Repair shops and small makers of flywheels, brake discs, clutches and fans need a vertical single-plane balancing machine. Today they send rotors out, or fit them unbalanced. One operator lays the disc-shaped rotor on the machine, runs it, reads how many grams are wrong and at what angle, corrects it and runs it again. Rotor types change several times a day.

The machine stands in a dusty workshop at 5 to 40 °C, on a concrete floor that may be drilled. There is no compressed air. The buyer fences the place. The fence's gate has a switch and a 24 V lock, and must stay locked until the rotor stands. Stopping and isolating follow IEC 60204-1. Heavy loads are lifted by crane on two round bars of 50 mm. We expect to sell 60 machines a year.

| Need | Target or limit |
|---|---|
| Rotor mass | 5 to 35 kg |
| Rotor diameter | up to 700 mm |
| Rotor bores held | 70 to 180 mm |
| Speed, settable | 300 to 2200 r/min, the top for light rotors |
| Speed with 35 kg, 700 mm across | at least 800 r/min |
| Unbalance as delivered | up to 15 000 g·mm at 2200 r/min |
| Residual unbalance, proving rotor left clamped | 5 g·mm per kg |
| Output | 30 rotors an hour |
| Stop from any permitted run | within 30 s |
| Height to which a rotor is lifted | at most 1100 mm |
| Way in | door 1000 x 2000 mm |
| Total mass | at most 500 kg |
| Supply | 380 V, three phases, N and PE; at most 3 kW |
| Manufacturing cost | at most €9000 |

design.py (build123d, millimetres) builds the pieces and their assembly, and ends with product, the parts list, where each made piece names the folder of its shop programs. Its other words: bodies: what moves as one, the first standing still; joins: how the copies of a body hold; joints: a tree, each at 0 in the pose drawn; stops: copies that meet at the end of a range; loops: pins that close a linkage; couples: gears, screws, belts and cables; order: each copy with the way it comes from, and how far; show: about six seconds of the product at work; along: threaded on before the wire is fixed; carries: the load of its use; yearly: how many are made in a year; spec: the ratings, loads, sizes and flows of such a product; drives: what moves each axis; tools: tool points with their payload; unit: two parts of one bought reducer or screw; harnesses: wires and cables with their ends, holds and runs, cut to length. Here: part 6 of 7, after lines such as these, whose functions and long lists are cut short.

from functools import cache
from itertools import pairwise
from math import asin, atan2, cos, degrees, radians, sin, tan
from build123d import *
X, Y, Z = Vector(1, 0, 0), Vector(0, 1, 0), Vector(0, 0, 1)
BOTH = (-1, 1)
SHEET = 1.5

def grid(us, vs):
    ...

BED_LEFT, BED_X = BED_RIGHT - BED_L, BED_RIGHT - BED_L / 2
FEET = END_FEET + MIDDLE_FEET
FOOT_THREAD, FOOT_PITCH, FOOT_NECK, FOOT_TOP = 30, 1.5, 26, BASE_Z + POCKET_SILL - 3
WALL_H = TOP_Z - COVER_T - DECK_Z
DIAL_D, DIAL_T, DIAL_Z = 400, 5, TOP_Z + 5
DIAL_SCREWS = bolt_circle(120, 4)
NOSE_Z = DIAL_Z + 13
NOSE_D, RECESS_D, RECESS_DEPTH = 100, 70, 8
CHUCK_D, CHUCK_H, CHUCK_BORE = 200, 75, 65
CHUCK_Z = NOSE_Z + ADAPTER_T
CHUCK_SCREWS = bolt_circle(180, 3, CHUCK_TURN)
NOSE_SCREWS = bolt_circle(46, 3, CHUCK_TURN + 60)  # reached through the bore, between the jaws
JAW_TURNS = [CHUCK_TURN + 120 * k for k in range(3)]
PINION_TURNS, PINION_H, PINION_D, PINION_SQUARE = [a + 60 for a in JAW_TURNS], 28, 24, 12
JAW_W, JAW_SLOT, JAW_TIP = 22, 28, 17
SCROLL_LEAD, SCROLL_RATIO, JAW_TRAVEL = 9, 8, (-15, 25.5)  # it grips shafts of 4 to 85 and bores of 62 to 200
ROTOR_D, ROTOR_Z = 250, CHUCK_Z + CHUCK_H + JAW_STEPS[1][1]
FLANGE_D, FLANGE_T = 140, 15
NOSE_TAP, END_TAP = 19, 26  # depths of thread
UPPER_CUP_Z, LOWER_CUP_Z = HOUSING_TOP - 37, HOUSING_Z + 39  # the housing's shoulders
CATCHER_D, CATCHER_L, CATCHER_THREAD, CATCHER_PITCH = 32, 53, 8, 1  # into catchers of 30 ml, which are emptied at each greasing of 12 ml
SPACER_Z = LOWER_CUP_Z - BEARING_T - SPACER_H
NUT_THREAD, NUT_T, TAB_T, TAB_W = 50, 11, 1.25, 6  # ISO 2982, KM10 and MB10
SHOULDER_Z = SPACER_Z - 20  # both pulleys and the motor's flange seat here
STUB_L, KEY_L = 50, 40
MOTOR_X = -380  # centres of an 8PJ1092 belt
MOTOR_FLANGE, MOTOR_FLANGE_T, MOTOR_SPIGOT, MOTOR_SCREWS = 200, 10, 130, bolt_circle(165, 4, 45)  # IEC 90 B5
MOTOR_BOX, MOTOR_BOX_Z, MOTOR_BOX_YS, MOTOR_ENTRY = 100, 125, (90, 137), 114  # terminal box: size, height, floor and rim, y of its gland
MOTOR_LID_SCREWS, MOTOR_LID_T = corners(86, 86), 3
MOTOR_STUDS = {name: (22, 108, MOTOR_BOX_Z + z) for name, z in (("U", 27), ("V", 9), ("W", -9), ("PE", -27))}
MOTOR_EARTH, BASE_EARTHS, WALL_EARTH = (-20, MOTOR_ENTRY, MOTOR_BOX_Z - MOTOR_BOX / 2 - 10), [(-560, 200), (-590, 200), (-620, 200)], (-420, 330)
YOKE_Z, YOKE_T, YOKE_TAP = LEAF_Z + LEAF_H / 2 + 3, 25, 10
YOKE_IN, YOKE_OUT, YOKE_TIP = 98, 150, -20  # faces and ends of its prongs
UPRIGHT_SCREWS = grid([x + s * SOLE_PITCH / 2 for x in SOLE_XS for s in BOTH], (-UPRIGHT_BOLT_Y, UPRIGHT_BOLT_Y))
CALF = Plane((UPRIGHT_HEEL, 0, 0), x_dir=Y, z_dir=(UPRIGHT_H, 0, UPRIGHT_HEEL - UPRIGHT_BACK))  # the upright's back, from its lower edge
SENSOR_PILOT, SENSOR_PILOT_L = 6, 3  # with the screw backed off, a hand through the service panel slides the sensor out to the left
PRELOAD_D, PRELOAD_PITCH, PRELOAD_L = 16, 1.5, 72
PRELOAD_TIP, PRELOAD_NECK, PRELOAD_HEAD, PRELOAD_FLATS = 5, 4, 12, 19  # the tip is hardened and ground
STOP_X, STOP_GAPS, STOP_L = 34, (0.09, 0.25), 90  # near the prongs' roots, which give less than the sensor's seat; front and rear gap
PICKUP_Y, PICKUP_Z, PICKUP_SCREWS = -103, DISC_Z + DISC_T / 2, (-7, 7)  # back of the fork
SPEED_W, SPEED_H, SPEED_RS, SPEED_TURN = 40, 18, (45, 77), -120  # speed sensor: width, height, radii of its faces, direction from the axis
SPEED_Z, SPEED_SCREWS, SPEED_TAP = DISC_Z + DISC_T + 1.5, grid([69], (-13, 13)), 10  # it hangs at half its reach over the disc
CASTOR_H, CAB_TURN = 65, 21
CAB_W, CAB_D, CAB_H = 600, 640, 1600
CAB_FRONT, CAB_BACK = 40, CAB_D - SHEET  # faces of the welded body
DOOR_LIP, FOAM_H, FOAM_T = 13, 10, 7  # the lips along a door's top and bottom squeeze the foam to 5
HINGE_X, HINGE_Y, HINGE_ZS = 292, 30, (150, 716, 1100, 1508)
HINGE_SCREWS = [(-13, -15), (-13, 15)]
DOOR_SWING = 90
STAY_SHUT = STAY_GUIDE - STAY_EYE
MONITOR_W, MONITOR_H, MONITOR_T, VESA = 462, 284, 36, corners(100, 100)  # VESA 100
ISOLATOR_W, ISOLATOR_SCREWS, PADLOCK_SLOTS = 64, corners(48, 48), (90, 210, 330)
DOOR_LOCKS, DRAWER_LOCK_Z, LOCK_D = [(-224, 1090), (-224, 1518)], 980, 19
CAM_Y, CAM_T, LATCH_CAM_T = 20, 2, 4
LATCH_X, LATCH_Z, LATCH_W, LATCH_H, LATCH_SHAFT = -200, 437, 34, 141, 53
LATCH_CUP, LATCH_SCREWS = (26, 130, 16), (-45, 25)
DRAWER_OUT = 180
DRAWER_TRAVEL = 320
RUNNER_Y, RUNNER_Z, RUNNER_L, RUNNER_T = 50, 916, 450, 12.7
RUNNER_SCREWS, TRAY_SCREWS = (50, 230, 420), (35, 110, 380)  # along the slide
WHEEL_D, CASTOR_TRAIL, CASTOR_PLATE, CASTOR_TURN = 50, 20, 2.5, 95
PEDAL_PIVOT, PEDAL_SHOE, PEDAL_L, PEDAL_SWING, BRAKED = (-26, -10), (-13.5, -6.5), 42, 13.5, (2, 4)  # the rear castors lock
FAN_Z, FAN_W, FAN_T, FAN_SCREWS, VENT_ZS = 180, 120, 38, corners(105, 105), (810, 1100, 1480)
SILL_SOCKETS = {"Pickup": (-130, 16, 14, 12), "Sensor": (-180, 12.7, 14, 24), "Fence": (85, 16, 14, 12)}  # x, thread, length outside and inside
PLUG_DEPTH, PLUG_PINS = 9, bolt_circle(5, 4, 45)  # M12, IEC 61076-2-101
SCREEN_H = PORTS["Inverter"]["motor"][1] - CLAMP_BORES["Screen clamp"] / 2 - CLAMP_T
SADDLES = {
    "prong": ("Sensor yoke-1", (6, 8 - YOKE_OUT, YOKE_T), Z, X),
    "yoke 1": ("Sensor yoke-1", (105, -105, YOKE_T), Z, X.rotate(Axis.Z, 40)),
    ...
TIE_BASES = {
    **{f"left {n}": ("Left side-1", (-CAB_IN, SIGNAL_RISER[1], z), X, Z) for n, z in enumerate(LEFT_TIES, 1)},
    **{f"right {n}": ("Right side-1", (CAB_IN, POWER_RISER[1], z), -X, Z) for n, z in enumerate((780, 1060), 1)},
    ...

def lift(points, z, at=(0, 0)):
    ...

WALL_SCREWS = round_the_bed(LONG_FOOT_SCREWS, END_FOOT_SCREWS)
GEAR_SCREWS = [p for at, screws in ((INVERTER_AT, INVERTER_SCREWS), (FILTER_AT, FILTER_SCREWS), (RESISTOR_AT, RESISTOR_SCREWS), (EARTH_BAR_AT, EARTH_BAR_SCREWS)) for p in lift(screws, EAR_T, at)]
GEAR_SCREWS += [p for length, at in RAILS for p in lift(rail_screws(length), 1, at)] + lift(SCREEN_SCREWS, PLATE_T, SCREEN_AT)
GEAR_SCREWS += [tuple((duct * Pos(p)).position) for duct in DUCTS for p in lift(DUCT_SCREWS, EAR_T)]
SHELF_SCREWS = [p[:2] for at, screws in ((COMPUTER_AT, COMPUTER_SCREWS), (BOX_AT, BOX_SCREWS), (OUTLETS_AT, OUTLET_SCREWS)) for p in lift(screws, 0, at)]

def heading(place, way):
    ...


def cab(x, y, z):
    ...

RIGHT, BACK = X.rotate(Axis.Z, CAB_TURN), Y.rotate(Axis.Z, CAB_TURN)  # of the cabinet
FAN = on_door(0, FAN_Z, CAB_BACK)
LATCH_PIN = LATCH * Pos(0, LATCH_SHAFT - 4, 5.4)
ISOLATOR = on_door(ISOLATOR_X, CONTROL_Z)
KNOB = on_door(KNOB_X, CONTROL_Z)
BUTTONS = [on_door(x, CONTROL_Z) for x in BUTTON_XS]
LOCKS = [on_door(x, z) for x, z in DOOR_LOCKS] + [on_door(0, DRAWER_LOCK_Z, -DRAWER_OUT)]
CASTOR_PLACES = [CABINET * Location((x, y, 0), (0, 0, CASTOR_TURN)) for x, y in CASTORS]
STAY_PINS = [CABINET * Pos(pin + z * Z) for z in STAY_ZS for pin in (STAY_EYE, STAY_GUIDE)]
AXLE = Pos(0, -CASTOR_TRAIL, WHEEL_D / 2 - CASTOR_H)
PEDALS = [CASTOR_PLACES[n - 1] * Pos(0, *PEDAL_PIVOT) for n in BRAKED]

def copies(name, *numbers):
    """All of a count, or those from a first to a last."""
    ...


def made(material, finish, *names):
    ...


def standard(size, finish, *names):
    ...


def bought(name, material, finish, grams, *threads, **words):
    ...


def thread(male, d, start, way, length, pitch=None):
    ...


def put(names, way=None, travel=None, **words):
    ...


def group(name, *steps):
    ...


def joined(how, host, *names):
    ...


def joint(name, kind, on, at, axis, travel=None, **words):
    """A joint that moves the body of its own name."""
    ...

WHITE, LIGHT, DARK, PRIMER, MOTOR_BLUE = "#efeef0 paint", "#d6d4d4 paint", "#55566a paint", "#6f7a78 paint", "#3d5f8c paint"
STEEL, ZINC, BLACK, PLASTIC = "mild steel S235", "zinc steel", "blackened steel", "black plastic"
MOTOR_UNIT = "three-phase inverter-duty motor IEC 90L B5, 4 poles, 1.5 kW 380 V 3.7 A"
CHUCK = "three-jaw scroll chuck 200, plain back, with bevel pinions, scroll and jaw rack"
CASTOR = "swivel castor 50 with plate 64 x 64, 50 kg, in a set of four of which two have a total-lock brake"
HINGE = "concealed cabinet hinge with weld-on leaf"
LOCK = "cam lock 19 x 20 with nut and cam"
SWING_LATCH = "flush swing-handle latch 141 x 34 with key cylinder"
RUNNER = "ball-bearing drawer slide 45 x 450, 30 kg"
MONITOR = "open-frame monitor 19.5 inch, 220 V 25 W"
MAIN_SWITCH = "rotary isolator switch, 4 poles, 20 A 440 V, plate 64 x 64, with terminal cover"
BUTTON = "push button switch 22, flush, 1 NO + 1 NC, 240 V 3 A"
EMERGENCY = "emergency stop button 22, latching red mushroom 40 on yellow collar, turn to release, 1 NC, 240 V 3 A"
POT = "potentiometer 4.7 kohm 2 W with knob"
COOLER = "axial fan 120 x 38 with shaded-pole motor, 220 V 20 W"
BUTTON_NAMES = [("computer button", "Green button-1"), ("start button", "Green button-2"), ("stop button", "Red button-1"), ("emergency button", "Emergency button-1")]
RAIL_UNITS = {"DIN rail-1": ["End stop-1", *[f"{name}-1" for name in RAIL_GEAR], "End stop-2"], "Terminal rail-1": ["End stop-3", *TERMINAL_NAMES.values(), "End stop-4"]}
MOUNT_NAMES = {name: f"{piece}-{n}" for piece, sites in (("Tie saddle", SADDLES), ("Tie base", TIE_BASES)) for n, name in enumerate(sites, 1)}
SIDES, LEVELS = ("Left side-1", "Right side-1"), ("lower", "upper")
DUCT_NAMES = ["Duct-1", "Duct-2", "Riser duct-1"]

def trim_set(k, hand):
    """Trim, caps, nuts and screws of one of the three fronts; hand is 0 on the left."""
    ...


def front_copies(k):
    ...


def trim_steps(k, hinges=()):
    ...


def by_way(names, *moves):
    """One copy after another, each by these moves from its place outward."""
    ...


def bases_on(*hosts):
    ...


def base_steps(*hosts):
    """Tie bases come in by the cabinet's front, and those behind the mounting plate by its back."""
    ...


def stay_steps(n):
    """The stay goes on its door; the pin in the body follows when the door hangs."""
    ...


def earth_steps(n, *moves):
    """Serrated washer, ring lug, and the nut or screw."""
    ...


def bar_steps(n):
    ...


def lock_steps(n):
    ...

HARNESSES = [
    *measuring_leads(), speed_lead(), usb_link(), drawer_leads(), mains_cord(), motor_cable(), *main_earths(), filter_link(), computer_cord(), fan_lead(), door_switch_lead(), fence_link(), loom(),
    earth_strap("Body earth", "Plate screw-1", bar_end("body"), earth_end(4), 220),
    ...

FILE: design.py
# Supplies and what they feed
#   380 V 3 ~ N PE, 6 A, mains cord 5 x 1.5 mm2: gland, terminals, main breaker 10 A, 4-pole isolator on the upper door, contactor, line filter, inverter
#   0 to 380 V, 3.7 A, from the inverter: motor, by 4 x 1.5 mm2 screened; 700 V DC pulses from its chopper: braking resistor, by 2 x 1.5 mm2 silicone
#   220 V, 2 A, from L1 and N behind the control breaker 6 A, by 1 mm2: power supply, fan, outlet strip for computer and monitor
#   24 V DC, 2.5 A, from the power supply, by 0.5 mm2: measuring board, safety relay, speed monitor and, by 4 x 0.25 mm2, its sensor. The resistor's cut-out, the door
#     switch, the board's relay, pins 1 and 2 of the fence's socket (open as delivered, joined by the gate's switch), the monitor's 23-24 (open over 2600 r/min, or if a channel fails), the emergency
#     button and the stop button lie in series to the safety relay, which the start button sets if the run relay has dropped. When one opens, contact 13-14 makes the inverter brake at its
#     torque limit, and after 30 s contacts 37-38 and 47-48 take off both its STO inputs: stop category 1 of IEC 60204-1. Till then the run relay keeps the contactor in.
#     The 24 V that unlock the gate reach pin 4 through the monitor's 13-14 (shut when neither channel has changed for 2 s), the safety relay's 55-56 (shut when the
#     torque is off) and a fuse of 0.63 A. So the gate stays locked while the spindle turns, also after a trip or a dip of the mains, and with the power off.
#     The board opens its relay when a run is measured, when the rotor's speed limit is passed, and when pulse or computer is lost
#   10 V, 2 mA, from the inverter: speed potentiometer, by 3 x 0.25 mm2 screened
#   Measuring board: force sensor by low-noise coax and pickup (24 V, 30 mA) by 3 x 0.25 mm2 screened, both plugged in at the cabinet's sill; computer by USB
#   Computer: monitor by HDMI, keyboard and mouse by USB, its button by 2 x 0.25 mm2
#   Earth bar: mains (twice), filter, inverter and motor, power supply, fan, outlets, upper door, body, lower door and rear panel; by 6 mm2 the base, with enclosure and motor;
#     the bed's screwed covers and the drawer carry no mains part, and have no strap
product = {
    "name": "Vertical single-plane balancing machine, 42 kg",
    "yearly": 60,
    "pieces": {
        **made("cast iron", "#141418 paint", "Base"),  # the grey castings are EN-GJL-250
        **made("ductile iron", PRIMER, "Upright"),  # EN-GJS-500-7, half as stiff again
        **made("cast iron", PRIMER, "Motor seat", "Spindle housing"),
        "Spindle": {"folder": "spindle", "material": "steel C45", "finish": "steel",
                    "threads": [thread(True, NUT_THREAD, (0, 0, SHOULDER_Z - NOSE_Z), Z, SPACER_Z - 1 - SHOULDER_Z, 1.5), thread(False, 12, (0, 0, SHOULDER_Z - STUB_L - NOSE_Z), Z, END_TAP),
                                *[thread(False, 10, p, -Z, NOSE_TAP) for p in lift(NOSE_SCREWS, -RECESS_DEPTH)], *[thread(False, 5, p, -Z, FLANGE_T) for p in lift(DIAL_SCREWS, DIAL_Z - NOSE_Z)]]},
        **made("steel C45", "steel", "Spacer", "Chuck adapter"),
        **made("steel C45", BLACK, "Spindle pulley", "Motor pulley", "Spindle end washer", "Motor end washer", "Clamp bar"),
        **made("spring steel", "steel", "Leaf spring"),
        **made(STEEL, BLACK, "Motor slide"),
        "Sensor yoke": {"folder": "sensor_yoke", "material": STEEL, "finish": BLACK,
                        "threads": [thread(False, PRELOAD_D, (0, -YOKE_OUT, YOKE_T / 2), Y, YOKE_OUT - YOKE_IN, PRELOAD_PITCH),
                                    *[thread(False, 10, (STOP_X, s * YOKE_IN, YOKE_T / 2), s * Y, YOKE_OUT - YOKE_IN) for s in BOTH]]},
        "Preload screw": {"folder": "preload_screw", "material": "alloy steel 42CrMo4", "finish": BLACK,
                          "threads": [thread(True, PRELOAD_D, (0, 0, PRELOAD_TIP), Z, PRELOAD_L - PRELOAD_NECK - PRELOAD_TIP, PRELOAD_PITCH)]},
        **made("steel DC01", BLACK, "Reference disc"),
        **made(STEEL, BLACK, "Pickup bracket"),
        **made("stainless steel 304", "stainless steel", "Dial", "Top cover"),
        **made("steel DC01", WHITE, "Front wall", "Rear wall", "End wall", "Service panel"),
        **made("steel DC01", LIGHT, "Cabinet floor", "Left side", "Right side", "Roof", "Lower shelf", "Upper shelf", "Plate bearer", "Slide carrier", "Rear panel",
               "Lower door", "Upper door", "Drawer front", "Drawer tray"),
        **made("steel DC01", DARK, "Lower trim", "Drawer trim", "Upper trim", "Trim cap"),
        **made("galvanised steel DX51D", ZINC, "Vent guard", "Mounting plate", "Monitor strap", "Measuring box", "Measuring lid"),
        **made("FR4", "green plastic", "Measuring board"),
        **made("steel DC01", LIGHT, "Loom bracket"),
        **made("galvanised steel DX51D", ZINC, "Door stay"),
        **made("steel DC01", LIGHT, "Stay bracket"),
        **made(STEEL, "steel", "Grease baffle"),
        **made("steel DC01", WHITE, "Motor hatch", "Cover bearer"),
        **made(STEEL, "steel", "Labyrinth ring"),
        **made("galvanised steel DX51D", ZINC, "Screen bracket", "Upright cover"),
        **made("steel C45", "steel", "Setting ring"),

        # Adapter, chuck, dial and disc screws turn with the spindle, and are set with thread-locking compound
        **standard("ISO4762 M12x40", BLACK, "Upright screw", "Seat screw"),
        **standard("ISO4762 M12x35", BLACK, "Leaf screw"),
        **standard("ISO4762 M12x45", BLACK, "Yoke screw"),
        **standard("ISO4762 M10x40", BLACK, "Adapter screw"),
        **standard("ISO4017 M6x16", ZINC, "Bracket screw"),
        **standard("ISO4762 M4x12", ZINC, "Pickup screw", "Speed sensor screw"),
        **standard("ISO4762 M4x10", ZINC, "Isolator screw"),
        **standard("ISO4017 M12x30", ZINC, "Spindle end screw"),
        **standard("ISO4017 M10x90", ZINC, "Stop screw"),
        **standard("ISO4017 M10x35", ZINC, "Slide bolt"),
        **standard("ISO4017 M10x25", ZINC, "Motor bolt"),
        **standard("ISO4017 M8x55", ZINC, "Tension screw"),
        **standard("ISO4017 M8x25", ZINC, "Motor end screw"),
        **standard("ISO7380 M6x12", ZINC, "Guard screw", "Wall screw", "Castor screw", "Plate screw", "Earth screw"),
        **standard("ISO7380 M5x10", ZINC, "Hinge screw"),
        **standard("ISO7380 M4x10", ZINC, "Disc screw", "Saddle screw", "Motor lid screw"),
        **standard("ISO7380 M4x8", ZINC, "Trim screw", "Channel screw", "Tray screw", "Computer screw", "Box screw", "Lid screw", "Outlet screw", "Upright cover screw"),
        **standard("ISO7380 M5x16", "stainless steel", "Dial screw"),
        **standard("ISO10642 M4x8", BLACK, "Cover screw"),
        **standard("ISO7045 M5x8", ZINC, "Panel screw", "Hatch screw", "Rear screw", "Cam screw"),
        **standard("ISO7045 M4x20", ZINC, "Fan screw", "Switch screw"),
        **standard("ISO7045 M4x8", ZINC, "Latch screw", "Monitor screw", "Mounting screw", "Fan guard screw"),
        **standard("ISO7045 M3x6", ZINC, "Board screw"),
        **standard("ISO4035 M30x1.5", BLACK, "Foot nut"),
        **standard("ISO4032 M6", ZINC, "Earth nut", "Strap nut"),
        **standard("ISO4032 M5", ZINC, "Clamp nut"),
        **standard("ISO4032 M4", ZINC, "Motor terminal nut"),
        **standard("ISO4035 M16x1.5", ZINC, "Preload nut"),
        **standard("ISO4035 M10", ZINC, "Stop nut"),
        **standard("ISO4035 M10x0.75", "nickel", "Potentiometer nut"),
        **standard("ISO7089 M10", ZINC, "Slide washer", "Motor washer"),
        **standard("ISO7089 M8", ZINC, "Tension washer"),
        **standard("ISO7089 M6", ZINC, "Bracket washer"),
        **standard("CLINCH M6", ZINC, "Castor nut", "Bearer nut"),
        **standard("CLINCH M5", ZINC, "Panel nut", "Hatch nut", "Rear nut"),
        **standard("CLINCH M4", ZINC, "Cover nut", "Trim nut", "Carrier nut", "Shelf nut", "Lid nut", "Mounting nut", "Switch nut"),
        **standard("STUD M5x12", ZINC, "Clamp stud"),
        **standard("STANDOFF M3x12", ZINC, "Board standoff"),
        **standard("ISO2338 10x40", "steel", "Upright dowel"),
        **standard("ISO2338 10x20", "steel", "Leaf dowel"),
        "Yoke dowel": bought("hardened dowel pin ISO 8734 A 10 x 28", "bearing steel 100Cr6", "steel", 17),
        "Chuck screw": bought("low-head socket screw DIN 7984 M10x25", "bolt steel 23MnB4", BLACK, 23, thread(True, 10, (0, 0, 0), -Z, 25)),
        "Stay screw": bought("pan head shoulder screw DIN 923 M6x3", STEEL, ZINC, 6, thread(True, 6, (0, 0, 0), -Z, 9)),
        "Stay nut": bought("thin nylon-insert lock nut ISO 10511 M6", STEEL, ZINC, 2, thread(False, 6, (0, 0, 0), Z, 6)),
        "Earth stud": bought("earthing weld stud M6x12 with flange 13", STEEL, "copper", 3, thread(True, 6, (0, 0, 1), Z, 11)),
        "Earth washer": bought("serrated lock washer DIN 6798 A M6", "spring steel", ZINC, 0.4),
        "Ring lug": bought("crimp ring terminal DIN 46234 M6", "copper", "tin", 1),
        "Strap stud": bought("weld stud M6x12 with flange 13", STEEL, "copper", 3, thread(True, 6, (0, 0, 1), Z, 11)),
        "Loom clamp": bought("rubber-lined cable clamp DIN 3016-1, 14 x 12", "steel DC01", ZINC, 10),
        "Conduit clamp": bought("rubber-lined cable clamp DIN 3016-1, 19 x 12", "steel DC01", ZINC, 12),
        "Screen clamp": bought("bare cable clamp DIN 3016-1, 10 x 12, which bonds the screen", "steel DC01", ZINC, 8),
        "Power gland": bought("cable gland M20x1.5", "PA6", PLASTIC, 10, thread(True, 20, (0, 0, 0), -Z, 8, 1.5)),
        "Motor gland": bought("EMC cable gland M20x1.5, which bonds the screen", "brass C360", "nickel", 40, thread(True, 20, (0, 0, 0), -Z, 8, 1.5)),
        "Power gland nut": bought("gland lock nut M20x1.5", "PA6", PLASTIC, 2, thread(False, 20, (0, 0, 0), Z, 5, 1.5)),
        "Signal gland": bought("cable gland M12x1.5", "PA6", PLASTIC, 4, thread(True, 12, (0, 0, 0), -Z, 8, 1.5)),
        "Signal gland nut": bought("gland lock nut M12x1.5", "PA6", PLASTIC, 1, thread(False, 12, (0, 0, 0), Z, 5, 1.5)),
        "Grommet": bought("open grommet 40", "rubber EPDM", "black rubber", 4),
        "Sensor socket": bought("insulated BNC bulkhead socket, crimp type, 1/2-28", "brass C360", "nickel", 12, thread(True, SILL_SOCKETS["Sensor"][1], (0, 0, 0), -Z, 10, 25.4 / 28)),
        "Sensor socket nut": bought("panel nut 1/2-28", "brass C360", "nickel", 2, thread(False, SILL_SOCKETS["Sensor"][1], (0, 0, 0), Z, 3, 25.4 / 28)),
        "Pickup socket": bought("M12 panel socket, 4 poles, M16x1.5, with lead", "brass C360", "nickel", 18, thread(True, SILL_SOCKETS["Pickup"][1], (0, 0, 0), -Z, 12, 1.5)),
        "Fence socket": bought("M12 panel socket, 4 poles, B-coded, M16x1.5, with lead", "brass C360", "nickel", 18, thread(True, SILL_SOCKETS["Fence"][1], (0, 0, 0), -Z, 12, 1.5),
                               thread(False, 12, SILL_SOCKETS["Fence"][2] * Z, -Z, PLUG_DEPTH, 1)),
        **{f"{name} socket nut": bought("panel nut M16x1.5", "brass C360", "nickel", 3, thread(False, SILL_SOCKETS[name][1], (0, 0, 0), Z, 3, 1.5)) for name in ("Pickup", "Fence")},
        "Tie saddle": bought("screw-on cable tie mount, M4", "PA6", "white plastic", 1),
        "Tie base": bought("self-adhesive cable tie mount 28 x 28", "PA6", "white plastic", 2),
        "Levelling foot": bought("hollow levelling foot M30x1.5, pad 70, for an anchor M12, 30 kN", STEEL, BLACK, 665, thread(True, FOOT_THREAD, (0, 0, FOOT_NECK), Z, FOOT_TOP - FOOT_NECK, FOOT_PITCH)),
        "Grease nipple": bought("angled grease nipple DIN 71412 C M6, 90 degrees", STEEL, ZINC, 8, thread(True, 6, (0, 0, 0), -Z, 5.5)),
        "Grease catcher": bought("screw-in waste grease collector 30 ml, vented, M8x1", "PA6", "white plastic", 12, thread(True, CATCHER_THREAD, (0, 0, 0), -Z, 7, CATCHER_PITCH)),
        "Spindle lock washer": bought("lock washer DIN 127 B M12", "spring steel", ZINC, 4),
        "Motor lock washer": bought("lock washer DIN 127 B M8", "spring steel", ZINC, 2),
        "Upper bearing outer ring": bought("tapered roller bearing 32012, 60 x 95 x 23", "bearing steel 100Cr6", "steel", 180),
        "Upper bearing inner ring": bought("tapered roller bearing 32012, 60 x 95 x 23", "bearing steel 100Cr6", "steel", 410),
        "Lower bearing outer ring": bought("tapered roller bearing 32011, 55 x 90 x 23", "bearing steel 100Cr6", "steel", 170),
        "Lower bearing inner ring": bought("tapered roller bearing 32011, 55 x 90 x 23", "bearing steel 100Cr6", "steel", 390),
        "Spindle nut": bought("bearing lock nut KM10", "steel C45", BLACK, 150, thread(False, NUT_THREAD, (0, 0, 0), Z, NUT_T, 1.5)),
        "Tab washer": bought("tab washer MB10", "steel DC01", "steel", 15),
        "Spindle key": bought("parallel key ISO 773 A 12 x 8 x 40", "steel C45", "steel", 28),
        "Motor key": bought("parallel key ISO 773 A 8 x 7 x 40", "steel C45", "steel", 17),
        "Belt": bought("ribbed belt 8PJ1092", "rubber CR", "black rubber", 80),
        "Motor case": bought(MOTOR_UNIT, "aluminium A380", MOTOR_BLUE, 11900, thread(False, 6, MOTOR_EARTH, Z, 12), thread(False, 20, (-MOTOR_BOX / 2, MOTOR_ENTRY, MOTOR_BOX_Z), X, 6, 1.5),
                             *[thread(True, 4, p, Y, 10) for p in MOTOR_STUDS.values()], *[thread(False, 4, (x, MOTOR_BOX_YS[1], MOTOR_BOX_Z + z), -Y, 10) for x, z in MOTOR_LID_SCREWS]),
        "Motor lid": bought("terminal box lid with gasket, frame 90", "aluminium A380", MOTOR_BLUE, 80),
        "Motor shaft": bought(MOTOR_UNIT, "steel C45", "steel", 5000, thread(False, 8, (0, 0, -STUB_L), Z, 19)),
        "Force sensor": bought("piezoelectric force sensor 20 kN, 4 pC/N, ground-isolated, with hardened domed cap and SMA socket", "stainless steel 420", "stainless steel", 50),
        "Pickup": bought("photoelectric fork sensor, slot 7, 24 V 0.7 W, with lead", "PBT-GF30", PLASTIC, 30, *[thread(False, 4, (0, 0, z), Y, 10) for z in PICKUP_SCREWS]),
        "Speed sensor": bought("inductive proximity sensor with two channels 20 apart, reach 3, 1 kHz, 24 V 1 W, with lead", "PBT-GF30", PLASTIC, 45,
                               *[thread(False, 4, p, -Z, SPEED_TAP) for p in lift(SPEED_SCREWS, SPEED_H)]),
        "Chuck body": bought(CHUCK, "cast iron", "steel", 11800, *[thread(False, 10, p, Z, 22) for p in lift(CHUCK_SCREWS, 0)]),
        "Chuck scroll": bought(CHUCK, "case-hardening steel 20MnCr5", "steel", 1300),
        "Chuck pinion": bought(CHUCK, "alloy steel 34CrNiMo6", BLACK, 100),
        "Chuck jaw": bought(CHUCK, "case-hardening steel 20MnCr5", "steel", 630),
        "Chuck key": bought("long chuck key, square 12 x 400", "steel C45", BLACK, 1070),
        "Brake disc": bought("vented brake disc 250 x 26", "cast iron", "cast iron", 5400, prop=True),
        "Pocket scale": bought("pocket scale 500 g", "ABS", "#b9b4ab plastic", 190, prop=True),
        "Caliper": bought("vernier caliper 300", "stainless steel 420", "steel", 440, prop=True),
        "Castor plate": bought(CASTOR, "steel DC01", ZINC, 110),
        "Castor fork": bought(CASTOR, "steel DC01", ZINC, 80),
        "Castor wheel": bought(CASTOR, "PA6", "#cfcabd plastic", 45),
        "Castor pedal": bought(CASTOR, "steel DC01", ZINC, 25),
        "Hinge post": bought(HINGE, STEEL, DARK, 90, *[thread(False, 5, (x, CAB_FRONT - HINGE_Y, z), -Y, 11) for x, z in HINGE_SCREWS]),
        "Hinge leaf": bought(HINGE, STEEL, DARK, 20),  # bought bare, and coated with the trim
        "Door seal": bought("self-adhesive soft PU foam strip 10 x 7", "foam", "black rubber", 2),
        "Lock body": bought(LOCK, "zinc", "chrome", 20, thread(True, LOCK_D, (0, 0, 0), -Z, CAM_Y, 1)),
        "Lock plug": bought(LOCK, "zinc", "chrome", 20, thread(False, 5, (0, 0, -CAM_Y - CAM_T), Z, 10)),
        "Lock nut": bought(LOCK, STEEL, ZINC, 4, thread(False, LOCK_D, (0, 0, 0), Z, 4, 1)),
        "Door cam": bought(LOCK, "steel DC01", ZINC, 16),
        "Drawer cam": bought(LOCK, "steel DC01", ZINC, 10),
        "Capped key": bought("key with plastic bow", "nickel silver", PLASTIC, 6),
        "Door key": bought("flat key", "nickel silver", "nickel", 6),
        "Key ring": bought("split key ring 22", "spring steel", "nickel", 1),
        "Latch housing": bought(SWING_LATCH, "zinc", "#2a2a30 paint", 170, *[thread(False, 4, (0, y, -LATCH_CUP[2]), Z, 10) for y in LATCH_SCREWS]),
        "Latch cylinder": bought(SWING_LATCH, "zinc", "chrome", 20),
        "Latch shaft": bought(SWING_LATCH, "zinc", "#3c3c46 paint", 25, thread(False, 5, (0, 0, -CAM_Y - LATCH_CAM_T), Z, 10)),
        "Latch handle": bought(SWING_LATCH, "zinc", "#3c3c46 paint", 60),
        "Latch clamp": bought(SWING_LATCH, "steel DC01", ZINC, 60),
        "Latch cam": bought(SWING_LATCH, STEEL, ZINC, 55),
        "Door switch": bought("magnetic door interlock switch 24 V 0.5 A", "ABS", "grey plastic", 15),
        "Door magnet": bought("self-adhesive magnet for a door switch", "ABS", "grey plastic", 20),
        "Drawer pull": bought("snap-in recessed pull 92 x 40", "ABS", "#efece8 plastic", 22),
        "Slide channel": bought(RUNNER, "steel DC01", ZINC, 330),
        "Slide runner": bought(RUNNER, "steel DC01", ZINC, 230, *[thread(False, 4, (-RUNNER_T, y, 0), X, 7.7) for y in TRAY_SCREWS]),
        "Keyboard": bought("USB keyboard 5 V 0.5 W", "ABS", PLASTIC, 480),
        "Mouse": bought("USB mouse 5 V 0.5 W", "ABS", PLASTIC, 90),
        "Monitor": bought(MONITOR, "steel DC01", "black paint", 2600, *[thread(False, 4, p, Z, 10) for p in lift(VESA, -MONITOR_T)]),
        "Screen": bought(MONITOR, "glass", "#a6d9f7 plastic", 600),
        "Screen gasket": bought(MONITOR, "foam", "black rubber", 3),
        "Isolator plate": bought(MAIN_SWITCH, "PA6 V0", PLASTIC, 35, *[thread(False, 4, p, Z, 6.8) for p in lift(ISOLATOR_SCREWS, 0)]),
        "Isolator knob": bought(MAIN_SWITCH, "PA6 V0", PLASTIC, 25),
        "Isolator switch": bought(MAIN_SWITCH, "PA6 V0", PLASTIC, 140),
        "Isolator cover": bought(MAIN_SWITCH, "PA6 V0", "#f6a915 plastic", 20),
        "Button bezel": bought(BUTTON, "zinc", "chrome", 30),
        "Green button": bought(BUTTON, "PC", "#0f9a68 plastic", 3),
        "Red button": bought(BUTTON, "PC", "#d2142a plastic", 3),
        "Contact block": bought(BUTTON, "PA6 V0", PLASTIC, 40),
        "Emergency collar": bought(EMERGENCY, "PA6 V0", "#f6a915 plastic", 20),
        "Emergency button": bought(EMERGENCY, "PC", "#d2142a plastic", 20),
        "Emergency contacts": bought(EMERGENCY, "PA6 V0", PLASTIC, 40),
        "Potentiometer": bought(POT, "bakelite", "nickel", 25, thread(True, 10, (0, 0, -SHEET), Z, 7 + SHEET, 0.75)),
        "Potentiometer shaft": bought(POT, "brass C360", "nickel", 7),
        "Speed knob": bought(POT, "ABS", "#55565a plastic", 3),
        "Fan frame": bought(COOLER, "aluminium A380", "black paint", 350, *[thread(False, 4, p, Z, FAN_T) for p in lift(FAN_SCREWS, 0)]),
        "Fan rotor": bought(COOLER, "PBT-GF30", PLASTIC, 150),
        "Fan filter": bought("filter guard 120", "ABS", PLASTIC, 55),
        "Fan guard": bought("finger guard 120", "ABS", PLASTIC, 15),
        "Computer": bought("industrial computer, wall-mount case, 220 V 150 W", "steel DC01", "#2c2d30 paint", 5500),
        "Inverter": bought("frequency inverter 380 V 1.5 kW with brake chopper and safe torque off", "PC-ABS V0", "#34373c plastic", 1600),
        "Line filter": bought("three-phase line filter 440 V 10 A", "steel DC01", ZINC, 800),
        "Braking resistor": bought("aluminium-housed braking resistor 250 ohm 300 W with thermal switch", "aluminium 6063-T6", "aluminium", 650),
        "Earth bar": bought("earth bar, 10 ways", "brass C360", "brass", 200),
        "DIN rail": bought("DIN rail 35 x 7.5 x 400", "galvanised steel DX51D", ZINC, 150),
        "Terminal rail": bought("DIN rail 35 x 7.5 x 180", "galvanised steel DX51D", ZINC, 68),
        "End stop": bought("snap-on end stop for DIN rail", "PA6 V0", "grey plastic", 7),
        **{name: bought("slotted wiring duct 40 x 50 x 400", "PVC", "grey plastic", 110) for name in ("Duct", "Riser duct")},
        "Duct lid": bought("wiring duct lid 40 x 400", "PVC", "grey plastic", 35),
        "Main breaker": bought("circuit breaker, 3 poles, 400 V C 10 A", "PA6 V0", "white plastic", 330),
        "Control breaker": bought("circuit breaker, 2 poles, 230 V C 6 A", "PA6 V0", "white plastic", 220),
        "Contactor": bought("contactor, 3 poles, 400 V 12 A, coil 24 V DC 5 W with suppressor", "PA6 V0", "grey plastic", 480),
        "Run relay": bought("relay with socket, 2 force-guided changeover contacts 5 A, coil 24 V DC 1 W", "PC V0", PLASTIC, 80),
        "Safety relay": bought("safety relay 24 V DC 3 W, monitored start, with instant contacts and 2 NO + 1 NC delayed 0 to 30 s", "PC V0", "#e8c21a plastic", 320),
        "Speed monitor": bought("safety relay for standstill and overspeed, for two proximity sensors, 24 V DC 2 W, contacts 3 A", "PC V0", "#e8c21a plastic", 180),
        "Power supply": bought("rail power supply 220 V to 24 V DC 60 W", "PC V0", "#3a4660 plastic", 330),
        "Outlet strip": bought("outlet strip, 2 x IEC 60320 sheet F, 250 V 10 A, with screw terminals", "PC V0", PLASTIC, 140),
        **{name: bought("rail terminal block 4 mm2, 800 V 32 A", "PA6 V0", finish, 9) for name, finish in (("Terminal", "grey plastic"), ("Neutral terminal", "#2f6fd0 plastic"))},
        "Earth terminal": bought("rail earth terminal block 4 mm2, which bonds the rail", "PA6 V0", "#9bbb1e plastic", 18),
        "Fuse terminal": bought("rail fuse terminal block 4 mm2, with fuse 5 x 20, F 0.63 A 250 V", "PA6 V0", PLASTIC, 17),
    },
    "bodies": {
        "frame": ["Base-1"],  # with it the housing, which sways by hundredths on its leaves, and the motor's slide, which is loosened to tension the belt
        "spindle": ["Spindle-1", "Upper bearing inner ring-1", "Setting ring-1", "Lower bearing inner ring-1", "Spacer-1", "Tab washer-1", "Spindle nut-1", "Spindle key-1", "Spindle pulley-1",
                    "Reference disc-1", *copies("Disc screw", 3), "Spindle end washer-1", "Spindle lock washer-1", "Spindle end screw-1", "Dial-1", *copies("Dial screw", 4),
                    "Chuck adapter-1", *copies("Adapter screw", 3), "Chuck body-1", *copies("Chuck screw", 3)],
        "motor": ["Motor shaft-1", "Motor key-1", "Motor pulley-1", "Motor end washer-1", "Motor lock washer-1", "Motor end screw-1"],
        "scroll": ["Chuck scroll-1"],

        **{f"{part} {n}": [f"Chuck {part}-{n}"] for part in ("jaw", "pinion") for n in (1, 2, 3)},
        "rotor": ["Brake disc-1"],
        "lower door": [*front_copies(0), *copies("Hinge leaf", 2), "Latch housing-1", "Latch cylinder-1", "Latch clamp-1", *copies("Latch screw", 2), "Door magnet-1",
                       "Earth stud-1", "Earth washer-1", "Ring lug-1", "Earth nut-1", "Stay bracket-1", "Stay screw-1", "Stay nut-1"],
        "lower stay": ["Door stay-1"],
        "latch": ["Latch shaft-1", "Latch cam-1", "Cam screw-4"],
        "latch handle": ["Latch handle-1"],
        "drawer": [*front_copies(1), "Drawer tray-1", "Grommet-8", "Drawer pull-1", *copies("Slide runner", 2), *copies("Tray screw", 6), "Lock body-3", "Lock nut-3", "Keyboard-1", "Mouse-1",
                   "Chuck key-1", *bases_on("Drawer tray-1")],
        "drawer lock": ["Lock plug-3", "Drawer cam-1", "Cam screw-3"],
        "upper door": [*front_copies(2), *copies("Hinge leaf", 3, 4), *copies("Lock body", 2), *copies("Lock nut", 2), "Monitor-1", "Screen-1", "Monitor strap-1",
                       *copies("Monitor screw", 4), *copies("Strap stud", 4), *copies("Strap nut", 4), "Isolator plate-1", "Isolator switch-1", "Isolator cover-1", *copies("Isolator screw", 4),
                       *copies("Button bezel", 3), *copies("Contact block", 3), "Emergency collar-1", "Emergency contacts-1", "Potentiometer-1", "Potentiometer nut-1", "Earth stud-2", "Earth washer-2", "Ring lug-2", "Earth nut-2",
                       "Screen gasket-1", "Stay bracket-3", "Stay screw-3", "Stay nut-3", *copies("Clamp stud", 3, 5), "Loom clamp-2", *copies("Conduit clamp", 2, 3), *copies("Clamp nut", 3, 5),
                       *bases_on("Upper door-1")],
        "upper stay": ["Door stay-2"],
        "lower lock": ["Lock plug-1", "Door cam-1", "Cam screw-1", *copies("Capped key", 2), *copies("Key ring", 2), *copies("Door key", 2)],
        "upper lock": ["Lock plug-2", "Door cam-2", "Cam screw-2"],
        "isolator": ["Isolator knob-1"],
        "speed knob": ["Potentiometer shaft-1", "Speed knob-1"],
        **{name: [cap] for name, cap in BUTTON_NAMES},
        "fan": ["Fan rotor-1"],
        **{f"castor {part} {n}": [f"Castor {part}-{n}"] for part in ("fork", "wheel") for n in (1, 2, 3, 4)},
        **{f"castor pedal {k}": [f"Castor pedal-{k}"] for k in (1, 2)},
    },
    "joins": [
        *joined("press", "Base-1", *copies("Upright dowel", 2)),
        *joined("press", "Upright-1", *copies("Yoke dowel", 2), *copies("Leaf dowel", 3, 4)),
        *joined("press", "Spindle housing-1", "Upper bearing outer ring-1", "Lower bearing outer ring-1", "Labyrinth ring-1", "Grease baffle-1", *copies("Leaf dowel", 2)),
        *joined("press", "Spindle-1", "Upper bearing inner ring-1", "Lower bearing inner ring-1"),
        *[join for wall in ("Front wall-1", "Rear wall-1") for join in joined("weld", wall, *copies("End wall", 2), *copies("Cover bearer", 3))],  # stitched along the returns and tabs
        *joined("press", "Front wall-1", *copies("Cover nut", 8)[::2], *copies("Panel nut", 8)),
        *joined("press", "Rear wall-1", *copies("Cover nut", 8)[1::2], *copies("Hatch nut", 8)),
        *[join for n in (1, 2) for join in joined("press", f"End wall-{n}", *copies("Cover nut", 7 + 2 * n, 8 + 2 * n))],
        *joined("rests", "Top cover-1", "Pocket scale-1", "Caliper-1"),
        *[join for wall in SIDES for join in joined("weld", wall, "Cabinet floor-1", "Roof-1", "Lower shelf-1", "Upper shelf-1", *copies("Plate bearer", 2))],  # MIG stitches, also where the lips meet the jambs
        *[join for n, wall in enumerate(SIDES, 1) for join in (
            *joined("weld", wall, f"Slide carrier-{n}"),  # spot welds
            *joined("press", wall, *copies("Rear nut", 5 * n - 4, 5 * n)),
            *joined("press", f"Slide carrier-{n}", *copies("Carrier nut", 3 * n - 2, 3 * n)),
            *joined("press", f"Plate bearer-{n}", f"Bearer nut-{n}", f"Bearer nut-{n + 2}"))],
        *joined("press", "Cabinet floor-1", *copies("Castor nut", 16)),
        *joined("press", "Upper shelf-1", *copies("Shelf nut", len(SHELF_SCREWS))),
        *[[f"Clamp stud-{n}", host, "press"] for n, host in enumerate((*copies("Loom bracket", 2), *3 * ["Monitor strap-1"], "Screen bracket-1"), 1)],
        *joined("weld", "Right side-1", *copies("Loom bracket", 2)),  # spot welds
        *joined("press", "Measuring box-1", *copies("Board standoff", 4), *copies("Lid nut", 4)),
        *[[f"Door seal-{n}", host, "glue"] for n, host in enumerate(("Cabinet floor-1", "Lower shelf-1", "Upper shelf-1", "Roof-1"), 1)],
        *[[host, f"Earth stud-{n}", "weld"] for n, host in enumerate(("Lower door-1", "Upper door-1", *3 * ["Cabinet floor-1"], "Rear panel-1", "Rear wall-1"), 1)],  # stud welds
        *[["Upper door-1", stud, "weld"] for stud in copies("Strap stud", 4)],  # stud welds
        *[[f"Stay bracket-{n}", host, "weld"] for n, host in enumerate(("Lower door-1", "Lower shelf-1", "Upper door-1", "Roof-1"), 1)],  # TIG stitches
        *[[f"Grommet-{n}", host, "snap"] for n, host in enumerate(3 * ["Lower shelf-1"] + 4 * ["Upper shelf-1"] + ["Drawer tray-1"], 1)],
        *[[MOUNT_NAMES[name], site[0], "glue"] for name, site in TIE_BASES.items()],
        *[join for k, hand in grid(range(3), (0, 1)) for channel, caps, nuts, screws in [trim_set(k, hand)] for join in (*joined("weld", channel, *caps), *joined("press", channel, *nuts))],  # TIG
        *joined("weld", "Lower trim-2", *copies("Hinge leaf", 2)),
        *joined("weld", "Upper trim-2", *copies("Hinge leaf", 3, 4)),
        *joined("weld", "Drawer front-1", "Drawer tray-1"),  # spot welds
        *joined("snap", "Drawer front-1", "Drawer pull-1"),
        *joined("snap", "Isolator switch-1", "Isolator cover-1"),
        *joined("rests", "Drawer tray-1", "Keyboard-1", "Mouse-1", "Chuck key-1"),
        *joined("glue", "Lower door-1", "Door magnet-1"),
        *joined("linked", "Key ring-1", *copies("Capped key", 2), "Key ring-2"),
        *joined("linked", "Key ring-2", *copies("Door key", 2)),
        *[join for rail, units in RAIL_UNITS.items() for join in joined("snap", rail, *units)],
        *[[f"Duct lid-{n}", duct, "snap"] for n, duct in enumerate(DUCT_NAMES, 1)],
    ],
    "joints": [
        joint("spindle", "hinge", "frame", (0, 0, UPPER_CUP_Z), Z),
        joint("motor", "hinge", "frame", (MOTOR_X, 0, SHOULDER_Z), Z),
        joint("scroll", "hinge", "spindle", (0, 0, CHUCK_Z + CHUCK_H - JAW_SLOT), Z),
        *[joint(f"jaw {n}", "slide", "spindle", (CHUCK_Z + CHUCK_H) * Z + 60 * X.rotate(Axis.Z, a), X.rotate(Axis.Z, a), JAW_TRAVEL) for n, a in enumerate(JAW_TURNS, 1)],
        *[joint(f"pinion {n}", "hinge", "spindle", (CHUCK_Z + PINION_H) * Z + 90 * X.rotate(Axis.Z, a), X.rotate(Axis.Z, a)) for n, a in enumerate(PINION_TURNS, 1)],
        joint("rotor", "slide", "spindle", (0, 0, ROTOR_Z), Z, (0, 120), loose=True),  # loose only once the jaws are drawn in
        joint("lower door", "hinge", "frame", cab(HINGE_X, HINGE_Y, HINGE_ZS[0]), Z, (0, DOOR_SWING), after={"latch handle": 25, "latch": 90}, holds_by="hand"),
        joint("latch", "hinge", "lower door", cab(LATCH_X, 0, LATCH_Z + LATCH_SHAFT), -BACK, (0, 90), after={"latch handle": 25}, holds_by=["Latch handle-1", "Latch housing-1"]),
        joint("latch handle", "hinge", "latch", LATCH_PIN.position, -RIGHT, (0, 25), holds_by="hand"),  # the catch of its key cylinder keeps it folded
        joint("drawer", "slide", "frame", cab(0, RUNNER_Y, RUNNER_Z), -BACK, (-DRAWER_OUT, DRAWER_TRAVEL - DRAWER_OUT), after={"drawer lock": 90}),
        joint("drawer lock", "hinge", "drawer", LOCKS[2].position, BACK, (0, 90), holds_by=["Lock plug-3", "Lock body-3"]),
        joint("upper door", "hinge", "frame", cab(HINGE_X, HINGE_Y, HINGE_ZS[2]), Z, (0, DOOR_SWING), after={"drawer lock": 90, "lower lock": 90, "upper lock": 90}, holds_by="hand"),
        *[joint(f"{level} stay", "hinge", f"{level} door", STAY_PINS[2 * k].position, Z) for k, level in enumerate(LEVELS)],
        *[joint(name, "hinge", "upper door", LOCKS[k].position, BACK, (0, 90), holds_by=[f"Lock plug-{k + 1}", f"Lock body-{k + 1}"]) for k, name in enumerate(("lower lock", "upper lock"))],
        joint("isolator", "hinge", "upper door", ISOLATOR.position, BACK, (0, 90), holds_by=["Isolator knob-1", "Isolator switch-1"]),
        joint("speed knob", "hinge", "upper door", KNOB.position, BACK, (-150, 150), holds_by=["Potentiometer shaft-1", "Potentiometer-1"]),
        *[joint(name, "slide", "upper door", place.position, BACK, (0, 3)) for (name, cap), place in zip(BUTTON_NAMES, BUTTONS)],
        joint("fan", "hinge", "frame", FAN.position, -BACK),
        *[joint(f"castor fork {n}", "hinge", "frame", place.position, Z) for n, place in enumerate(CASTOR_PLACES, 1)],
        *[joint(f"castor wheel {n}", "hinge", f"castor fork {n}", (place * AXLE).position, RIGHT.rotate(Axis.Z, CASTOR_TURN)) for n, place in enumerate(CASTOR_PLACES, 1)],
        *[joint(f"castor pedal {k}", "hinge", f"castor fork {n}", place.position, heading(place, X), (0, PEDAL_SWING), holds_by=[f"Castor pedal-{k}", f"Castor fork-{n}"])
          for k, (n, place) in enumerate(zip(BRAKED, PEDALS), 1)],
    ],
    "stops": [
        *[{"joint": f"{level} door", "at": DOOR_SWING, "between": [f"Door stay-{n}", f"Stay screw-{2 * n}"]} for n, level in enumerate(LEVELS, 1)],
        *[{"joint": "drawer", "at": at, "between": ["Slide runner-1", "Slide channel-1"]} for at in (-DRAWER_OUT, DRAWER_TRAVEL - DRAWER_OUT)],
    ],
    "loops": [{"between": [f"{level} stay", "frame"], "type": "slot", "at": list(STAY_PINS[2 * k + 1].position), "axis": list(Z), "along": list(STAY_SHUT.normalized().rotate(Axis.Z, CAB_TURN))}
              for k, level in enumerate(LEVELS)],
    "couples": [
        {"follows": "motor", "drive": "spindle", "between": ["Motor pulley-1", "Spindle pulley-1"], "belt": "Belt-1"},
        {"follows": "scroll", "drive": "jaw 1", "ratio": 360 / SCROLL_LEAD, "between": ["Chuck scroll-1", "Chuck jaw-1"], "unit": True},
        *[{"follows": f"jaw {n}", "drive": "scroll", "ratio": SCROLL_LEAD / 360, "between": [f"Chuck jaw-{n}", "Chuck scroll-1"], "unit": True} for n in (2, 3)],
        *[{"follows": f"pinion {n}", "drive": "scroll", "ratio": -SCROLL_RATIO, "between": [f"Chuck pinion-{n}", "Chuck scroll-1"], "unit": True} for n in (1, 2, 3)],
    ],
    "drives": [  # a brake disc reaches 2500 r/min in 10 s, a flywheel of 42 kg 1300 r/min in 15 s. A rotor's inertia x speed is 2000 kg m2 r/min at most, which stops within 27 s
        {"joint": "spindle", "by": ["Motor case-1", "Motor shaft-1"], "rated": 11.4, "peak": 17, "speed": 15000, "brake": False},  # 10.2 N m x 112 / 100 to 1250 r/min, half of it at 2500
        {"joint": "fan", "by": ["Fan frame-1", "Fan rotor-1"], "rated": 0.015, "peak": 0.02, "speed": 15600, "brake": False},
    ],
    "tools": [{"on": "Chuck body-1", "at": [0, 0, ROTOR_Z], "payload_kg": 42}],
    "carries": [{"on": copies("Chuck jaw", 3), "newtons": 412}],
    "harnesses": HARNESSES,
    "order": [
        put("Base-1"),
        *[step for n in range(1, len(FEET) + 1) for step in (group(f"foot {n}", put(f"Levelling foot-{n}"), put(f"Foot nut-{n}", Z, 70)), put(f"@foot {n}", -Z, 60))],
        put("Vent guard-1", Z, 20), put(copies("Guard screw", 4), Z, 20),
        put(copies("Upright dowel", 2), Z, 45), put("Upright-1", Z, 50), put(copies("Upright screw", len(UPRIGHT_SCREWS)), Z, 45),
        put("Upright cover-1", CALF.z_dir, 20), put(copies("Upright cover screw", 4), CALF.z_dir, 15),
        put("Motor seat-1", Z, 50), put(copies("Seat screw", 4), Z, 45),

        group("shaft", put("Spindle-1"), put(["Upper bearing inner ring-1", "Upper bearing outer ring-1"], -Z, 360)),
        group("driven pulley", put("Spindle pulley-1"), put("Reference disc-1", Z, 15), put(copies("Disc screw", 3), Z, 15)),
        group("spindle unit", put("Spindle housing-1"), put("Grease baffle-1", Z, 70), put("@shaft", Z, 380), put("Setting ring-1", -Z, 135),
              put(["Lower bearing inner ring-1", "Lower bearing outer ring-1"], -Z, 125),
              put("Spacer-1", -Z, 100), put("Labyrinth ring-1", -Z, 95), put("Tab washer-1", -Z, 80), put("Spindle nut-1", -Z, 80), put("Spindle key-1", X, 20),
              put("@driven pulley", -Z, 60), put("Spindle end washer-1", -Z, 10), put("Spindle lock washer-1", -Z, 10), put("Spindle end screw-1", -Z, 35),
              put(copies("Grease nipple", 2), -X, 15), put(copies("Grease catcher", 2), -X, 15), put(copies("Leaf dowel", 2), Y, 20)),
        put(copies("Leaf dowel", 3, 4), Y, 20), put("Leaf spring-2", Y, 30), *bar_steps(4), put("@spindle unit", path=[list(-10 * Y), list(-70 * X)]), *bar_steps(3),
        put("Leaf spring-1", -Y, 30), *bar_steps(2), *bar_steps(1),
        put(copies("Yoke dowel", 2), Z, 20), put("Sensor yoke-1", Z, 80), put(copies("Yoke screw", 4), Z, 50),
        *[step for n, s in enumerate(BOTH, 1) for step in (group(f"stop {n}", put(f"Stop screw-{n}"), put(f"Stop nut-{n}", -s * Y, STOP_L)), put(f"@stop {n}", s * Y, STOP_L))],
        *by_way(["Force sensor-1"], -(SENSOR_PILOT_L + 1) * Y, -60 * X),
        group("preload", put("Preload screw-1"), put("Preload nut-1", Y, PRELOAD_L)), put("@preload", -Y, PRELOAD_L),
        group("pickups", put("Pickup bracket-1"), put("Pickup-1", Y, 20), put(copies("Pickup screw", 2), -Y, 15), put("Speed sensor-1", -Z, 40), put(copies("Speed sensor screw", 2), Z, 15)),
        *by_way(["@pickups"], -45 * Y, -60 * X, -150 * Y), *by_way([*copies("Bracket washer", 2), *copies("Bracket screw", 2)], -16.5 * X, 22 * Z, -80 * Y, -50 * X, -120 * Y),
        *[put(f"{piece}-{n}", site[2], 15) for n, site in enumerate(SADDLES.values(), 1) for piece in ("Tie saddle", "Saddle screw")],

        group("motor unit", put(["Motor case-1", "Motor shaft-1"]), *earth_steps(8, -20 * Z), put("Motor slide-1", -Z, 60),
              *[put(f"Motor {part}-{n}", path=[[0, 0, 26], [x, y, 0]]) for part in ("washer", "bolt") for n, (x, y) in enumerate(MOTOR_SCREWS, 1)],
              put("Motor key-1", path=[[10, 0, 0], [0, 0, -60]]), put("Motor pulley-1", -Z, 60), put("Motor end washer-1", -Z, 10), put("Motor lock washer-1", -Z, 10),
              put("Motor end screw-1", -Z, 30), put("Motor gland-1", -X, 15)),
        put("@motor unit", Z, 80), put(copies("Slide washer", 4), Z, 10), put(copies("Slide bolt", 4), Z, 40),
        put("Belt-1", in_place="wound"),  # it is endless, and is slipped over the pulleys while the slide is slack
        put("Tension washer-1", -X, 10), put("Tension screw-1", -X, 60), *[step for n in (9, 10, 11) for step in earth_steps(n, 20 * Z)],

        group("front sheet", put("Front wall-1"), put(copies("Panel nut", 8), Y, 10), put(copies("Cover nut", 8)[::2], -Z, 10)),
        group("rear sheet", put("Rear wall-1"), put([*copies("Hatch nut", 8), "Earth stud-7"], -Y, 40), put(copies("Cover nut", 8)[1::2], -Z, 10)),
        *[group(f"end sheet {n}", put(f"End wall-{n}"), put(copies("Cover nut", 7 + 2 * n, 8 + 2 * n), -Z, 10)) for n in (1, 2)],
        group("enclosure", put("@front sheet"), put(copies("Cover bearer", 3), Y, 50), put("@rear sheet", Y, 50), put("@end sheet 1", -X, 50), put("@end sheet 2", X, 50),
              put(bases_on("End wall-1"), X, 40), *earth_steps(7, -40 * Y),
              put(["Power gland-1", *copies("Signal gland", 4)], Y, 15), put(["Power gland nut-1", *copies("Signal gland nut", 4)], -Y, 15)),
        put("@enclosure", Z, 700), *[put(f"Wall screw-{n}", path=[[0, 0, 100], [(BED_X - x) / 20, -y / 10, 0], [0, 0, WALL_H]]) for n, (x, y) in enumerate(WALL_SCREWS, 1)],

        *[group(name, put(wall), put(copies("Rear nut", 5 * n - 4, 5 * n), -BACK, 10),
                group(f"carrier {n}", put(f"Slide carrier-{n}"), put(copies("Carrier nut", 3 * n - 2, 3 * n), out, 10)), put(f"@carrier {n}", -out, 60))
          for n, (name, wall, out) in enumerate(zip(("left wall", "right wall"), SIDES, (-RIGHT, RIGHT)), 1)],
        *[group(f"bearer {n}", put(f"Plate bearer-{n}"), put([f"Bearer nut-{n}", f"Bearer nut-{n + 2}"], BACK, 25)) for n in (1, 2)],
        *[group(f"arch {n}", put(f"Loom bracket-{n}"), put(f"Clamp stud-{n}", -BACK, 50)) for n in (1, 2)],
        group("cabinet body", put("Cabinet floor-1"), put([*copies("Castor nut", 16), *copies("Earth stud", 3, 5)], Z, 10), put(copies("Switch nut", 2), BACK, 10), put("@left wall", Z, 20),
              group("shelf", put("Upper shelf-1"), put(copies("Shelf nut", len(SHELF_SCREWS)), -Z, 30)), put("@shelf", RIGHT, 60),
              *[put(name, RIGHT, 60) for name in ("Lower shelf-1", "@bearer 1", "@bearer 2", "@right wall")],
              put("@arch 1", Z, 450), put("@arch 2", Z, 450), put("Roof-1", Z, 40), *by_way(["Stay bracket-2", "Stay bracket-4"], 5 * BACK, -60 * Z, -CAB_D * BACK),
              *[put([f"Castor {part}-{n}" for part in ("plate", "fork", "wheel")] + [f"Castor pedal-{n // 2}"] * (n in BRAKED), -Z, 20) for n in (1, 2, 3, 4)], put(copies("Castor screw", 16), -Z, 14),
              put(copies("Grommet", 7), Z, 10), *base_steps("Cabinet floor-1", "Upper shelf-1", *SIDES), put(copies("Door seal", 4), -BACK, 10),
              put([*copies("Power gland", 2, 3), *copies("Signal gland", 5, 7), *[f"{name} socket-1" for name in SILL_SOCKETS]], BACK, 30),
              put([*copies("Power gland nut", 2, 3), *copies("Signal gland nut", 5, 7), *[f"{name} socket nut-1" for name in SILL_SOCKETS]], -BACK, 30),
              put("Door switch-1", -BACK, 10), put(copies("Switch screw", 2), -BACK, 20), *[step for n in (3, 4, 5) for step in earth_steps(n, 40 * Z, -CAB_D * BACK)]),
        put("@cabinet body", -X, 100),

        group("screen", put("Screen bracket-1"), put("Clamp stud-6", BACK, SCREEN_H + 20), put("Screen clamp-1", -BACK, 20), put("Clamp nut-6", -BACK, 30)),
        group("switchgear", put("Mounting plate-1"), put([*copies("Mounting nut", len(GEAR_SCREWS)), MOUNT_NAMES["plate 1"], MOUNT_NAMES["plate 2"]], BACK, 10), put("@screen", -BACK, 20),
              put(["Inverter-1", "Line filter-1", "Braking resistor-1", "Earth bar-1", *RAIL_UNITS, *DUCT_NAMES, MOUNT_NAMES["plate top"]], -BACK, 20),
              put(copies("Mounting screw", len(GEAR_SCREWS)), -BACK, 60), *[put(units[k::2], -BACK, 110) for units in RAIL_UNITS.values() for k in (0, 1)]),
        put("@switchgear", -BACK, CAB_D), put(copies("Plate screw", 4), -BACK, 20),
        group("measuring unit", put("Measuring box-1"), put(copies("Board standoff", 4), -Z, 12), put(copies("Lid nut", 2), RIGHT, 6), put(copies("Lid nut", 3, 4), -RIGHT, 6)),
        *by_way(["@measuring unit", *copies("Box screw", 4)], 60 * Z, -CAB_D * BACK), *by_way(["Measuring board-1"], 2 * Z, -22 * BACK, 60 * Z, -CAB_D * BACK),
        *by_way([*copies("Board screw", 4), "Measuring lid-1"], 60 * Z, 10 * RIGHT, -CAB_D * BACK),
        *by_way(copies("Lid screw", 2), -12 * RIGHT, 40 * Z, 60 * RIGHT, -CAB_D * BACK), *by_way(copies("Lid screw", 3, 4), 12 * RIGHT, -CAB_D * BACK),
        put("Computer-1", -BACK, 550), *by_way(copies("Computer screw", 4), 20 * Z, -CAB_D * BACK),
        *by_way(["Outlet strip-1", *copies("Outlet screw", 2)], 20 * Z, CAB_D * BACK),
        *by_way(["Loom clamp-1", "Conduit clamp-1", *copies("Clamp nut", 2)], 20 * BACK, 80 * Z, -CAB_D * BACK),

        group("strap", put("Monitor strap-1"), put(copies("Clamp stud", 3, 5), -BACK, 50), put(["Loom clamp-2", *copies("Conduit clamp", 2, 3)], BACK, 20), put(copies("Clamp nut", 3, 5), BACK, 30)),
        group("display", put(["Monitor-1", "Screen-1", "Screen gasket-1"]), put("@strap", BACK, 45), put(copies("Monitor screw", 4), BACK, 15)),
        group("upper front", put("Upper door-1"), put([*copies("Strap stud", 4), "Earth stud-2"], BACK, 40), *by_way(["Stay bracket-3"], -DOOR_LIP * Z, 40 * BACK),
              *trim_steps(2, (3, 4)), *earth_steps(2, 40 * BACK), *stay_steps(2),
              *lock_steps(1), *lock_steps(2), put("@display", BACK, 45), put(copies("Strap nut", 4), BACK, 40),
              put(["Isolator plate-1", "Isolator knob-1"], -BACK, 20), put("Isolator switch-1", BACK, 40), put(copies("Isolator screw", 4), BACK, 70),
              *[put([rim, cap], -BACK, 30) for rim, (name, cap) in zip([*copies("Button bezel", 3), "Emergency collar-1"], BUTTON_NAMES)],
              put([*copies("Contact block", 3), "Emergency contacts-1"], BACK, 40),
              put(["Potentiometer-1", "Potentiometer shaft-1"], BACK, 60), put("Potentiometer nut-1", -BACK, 25), put("Speed knob-1", -BACK, 20), put(bases_on("Upper door-1"), BACK, 60)),
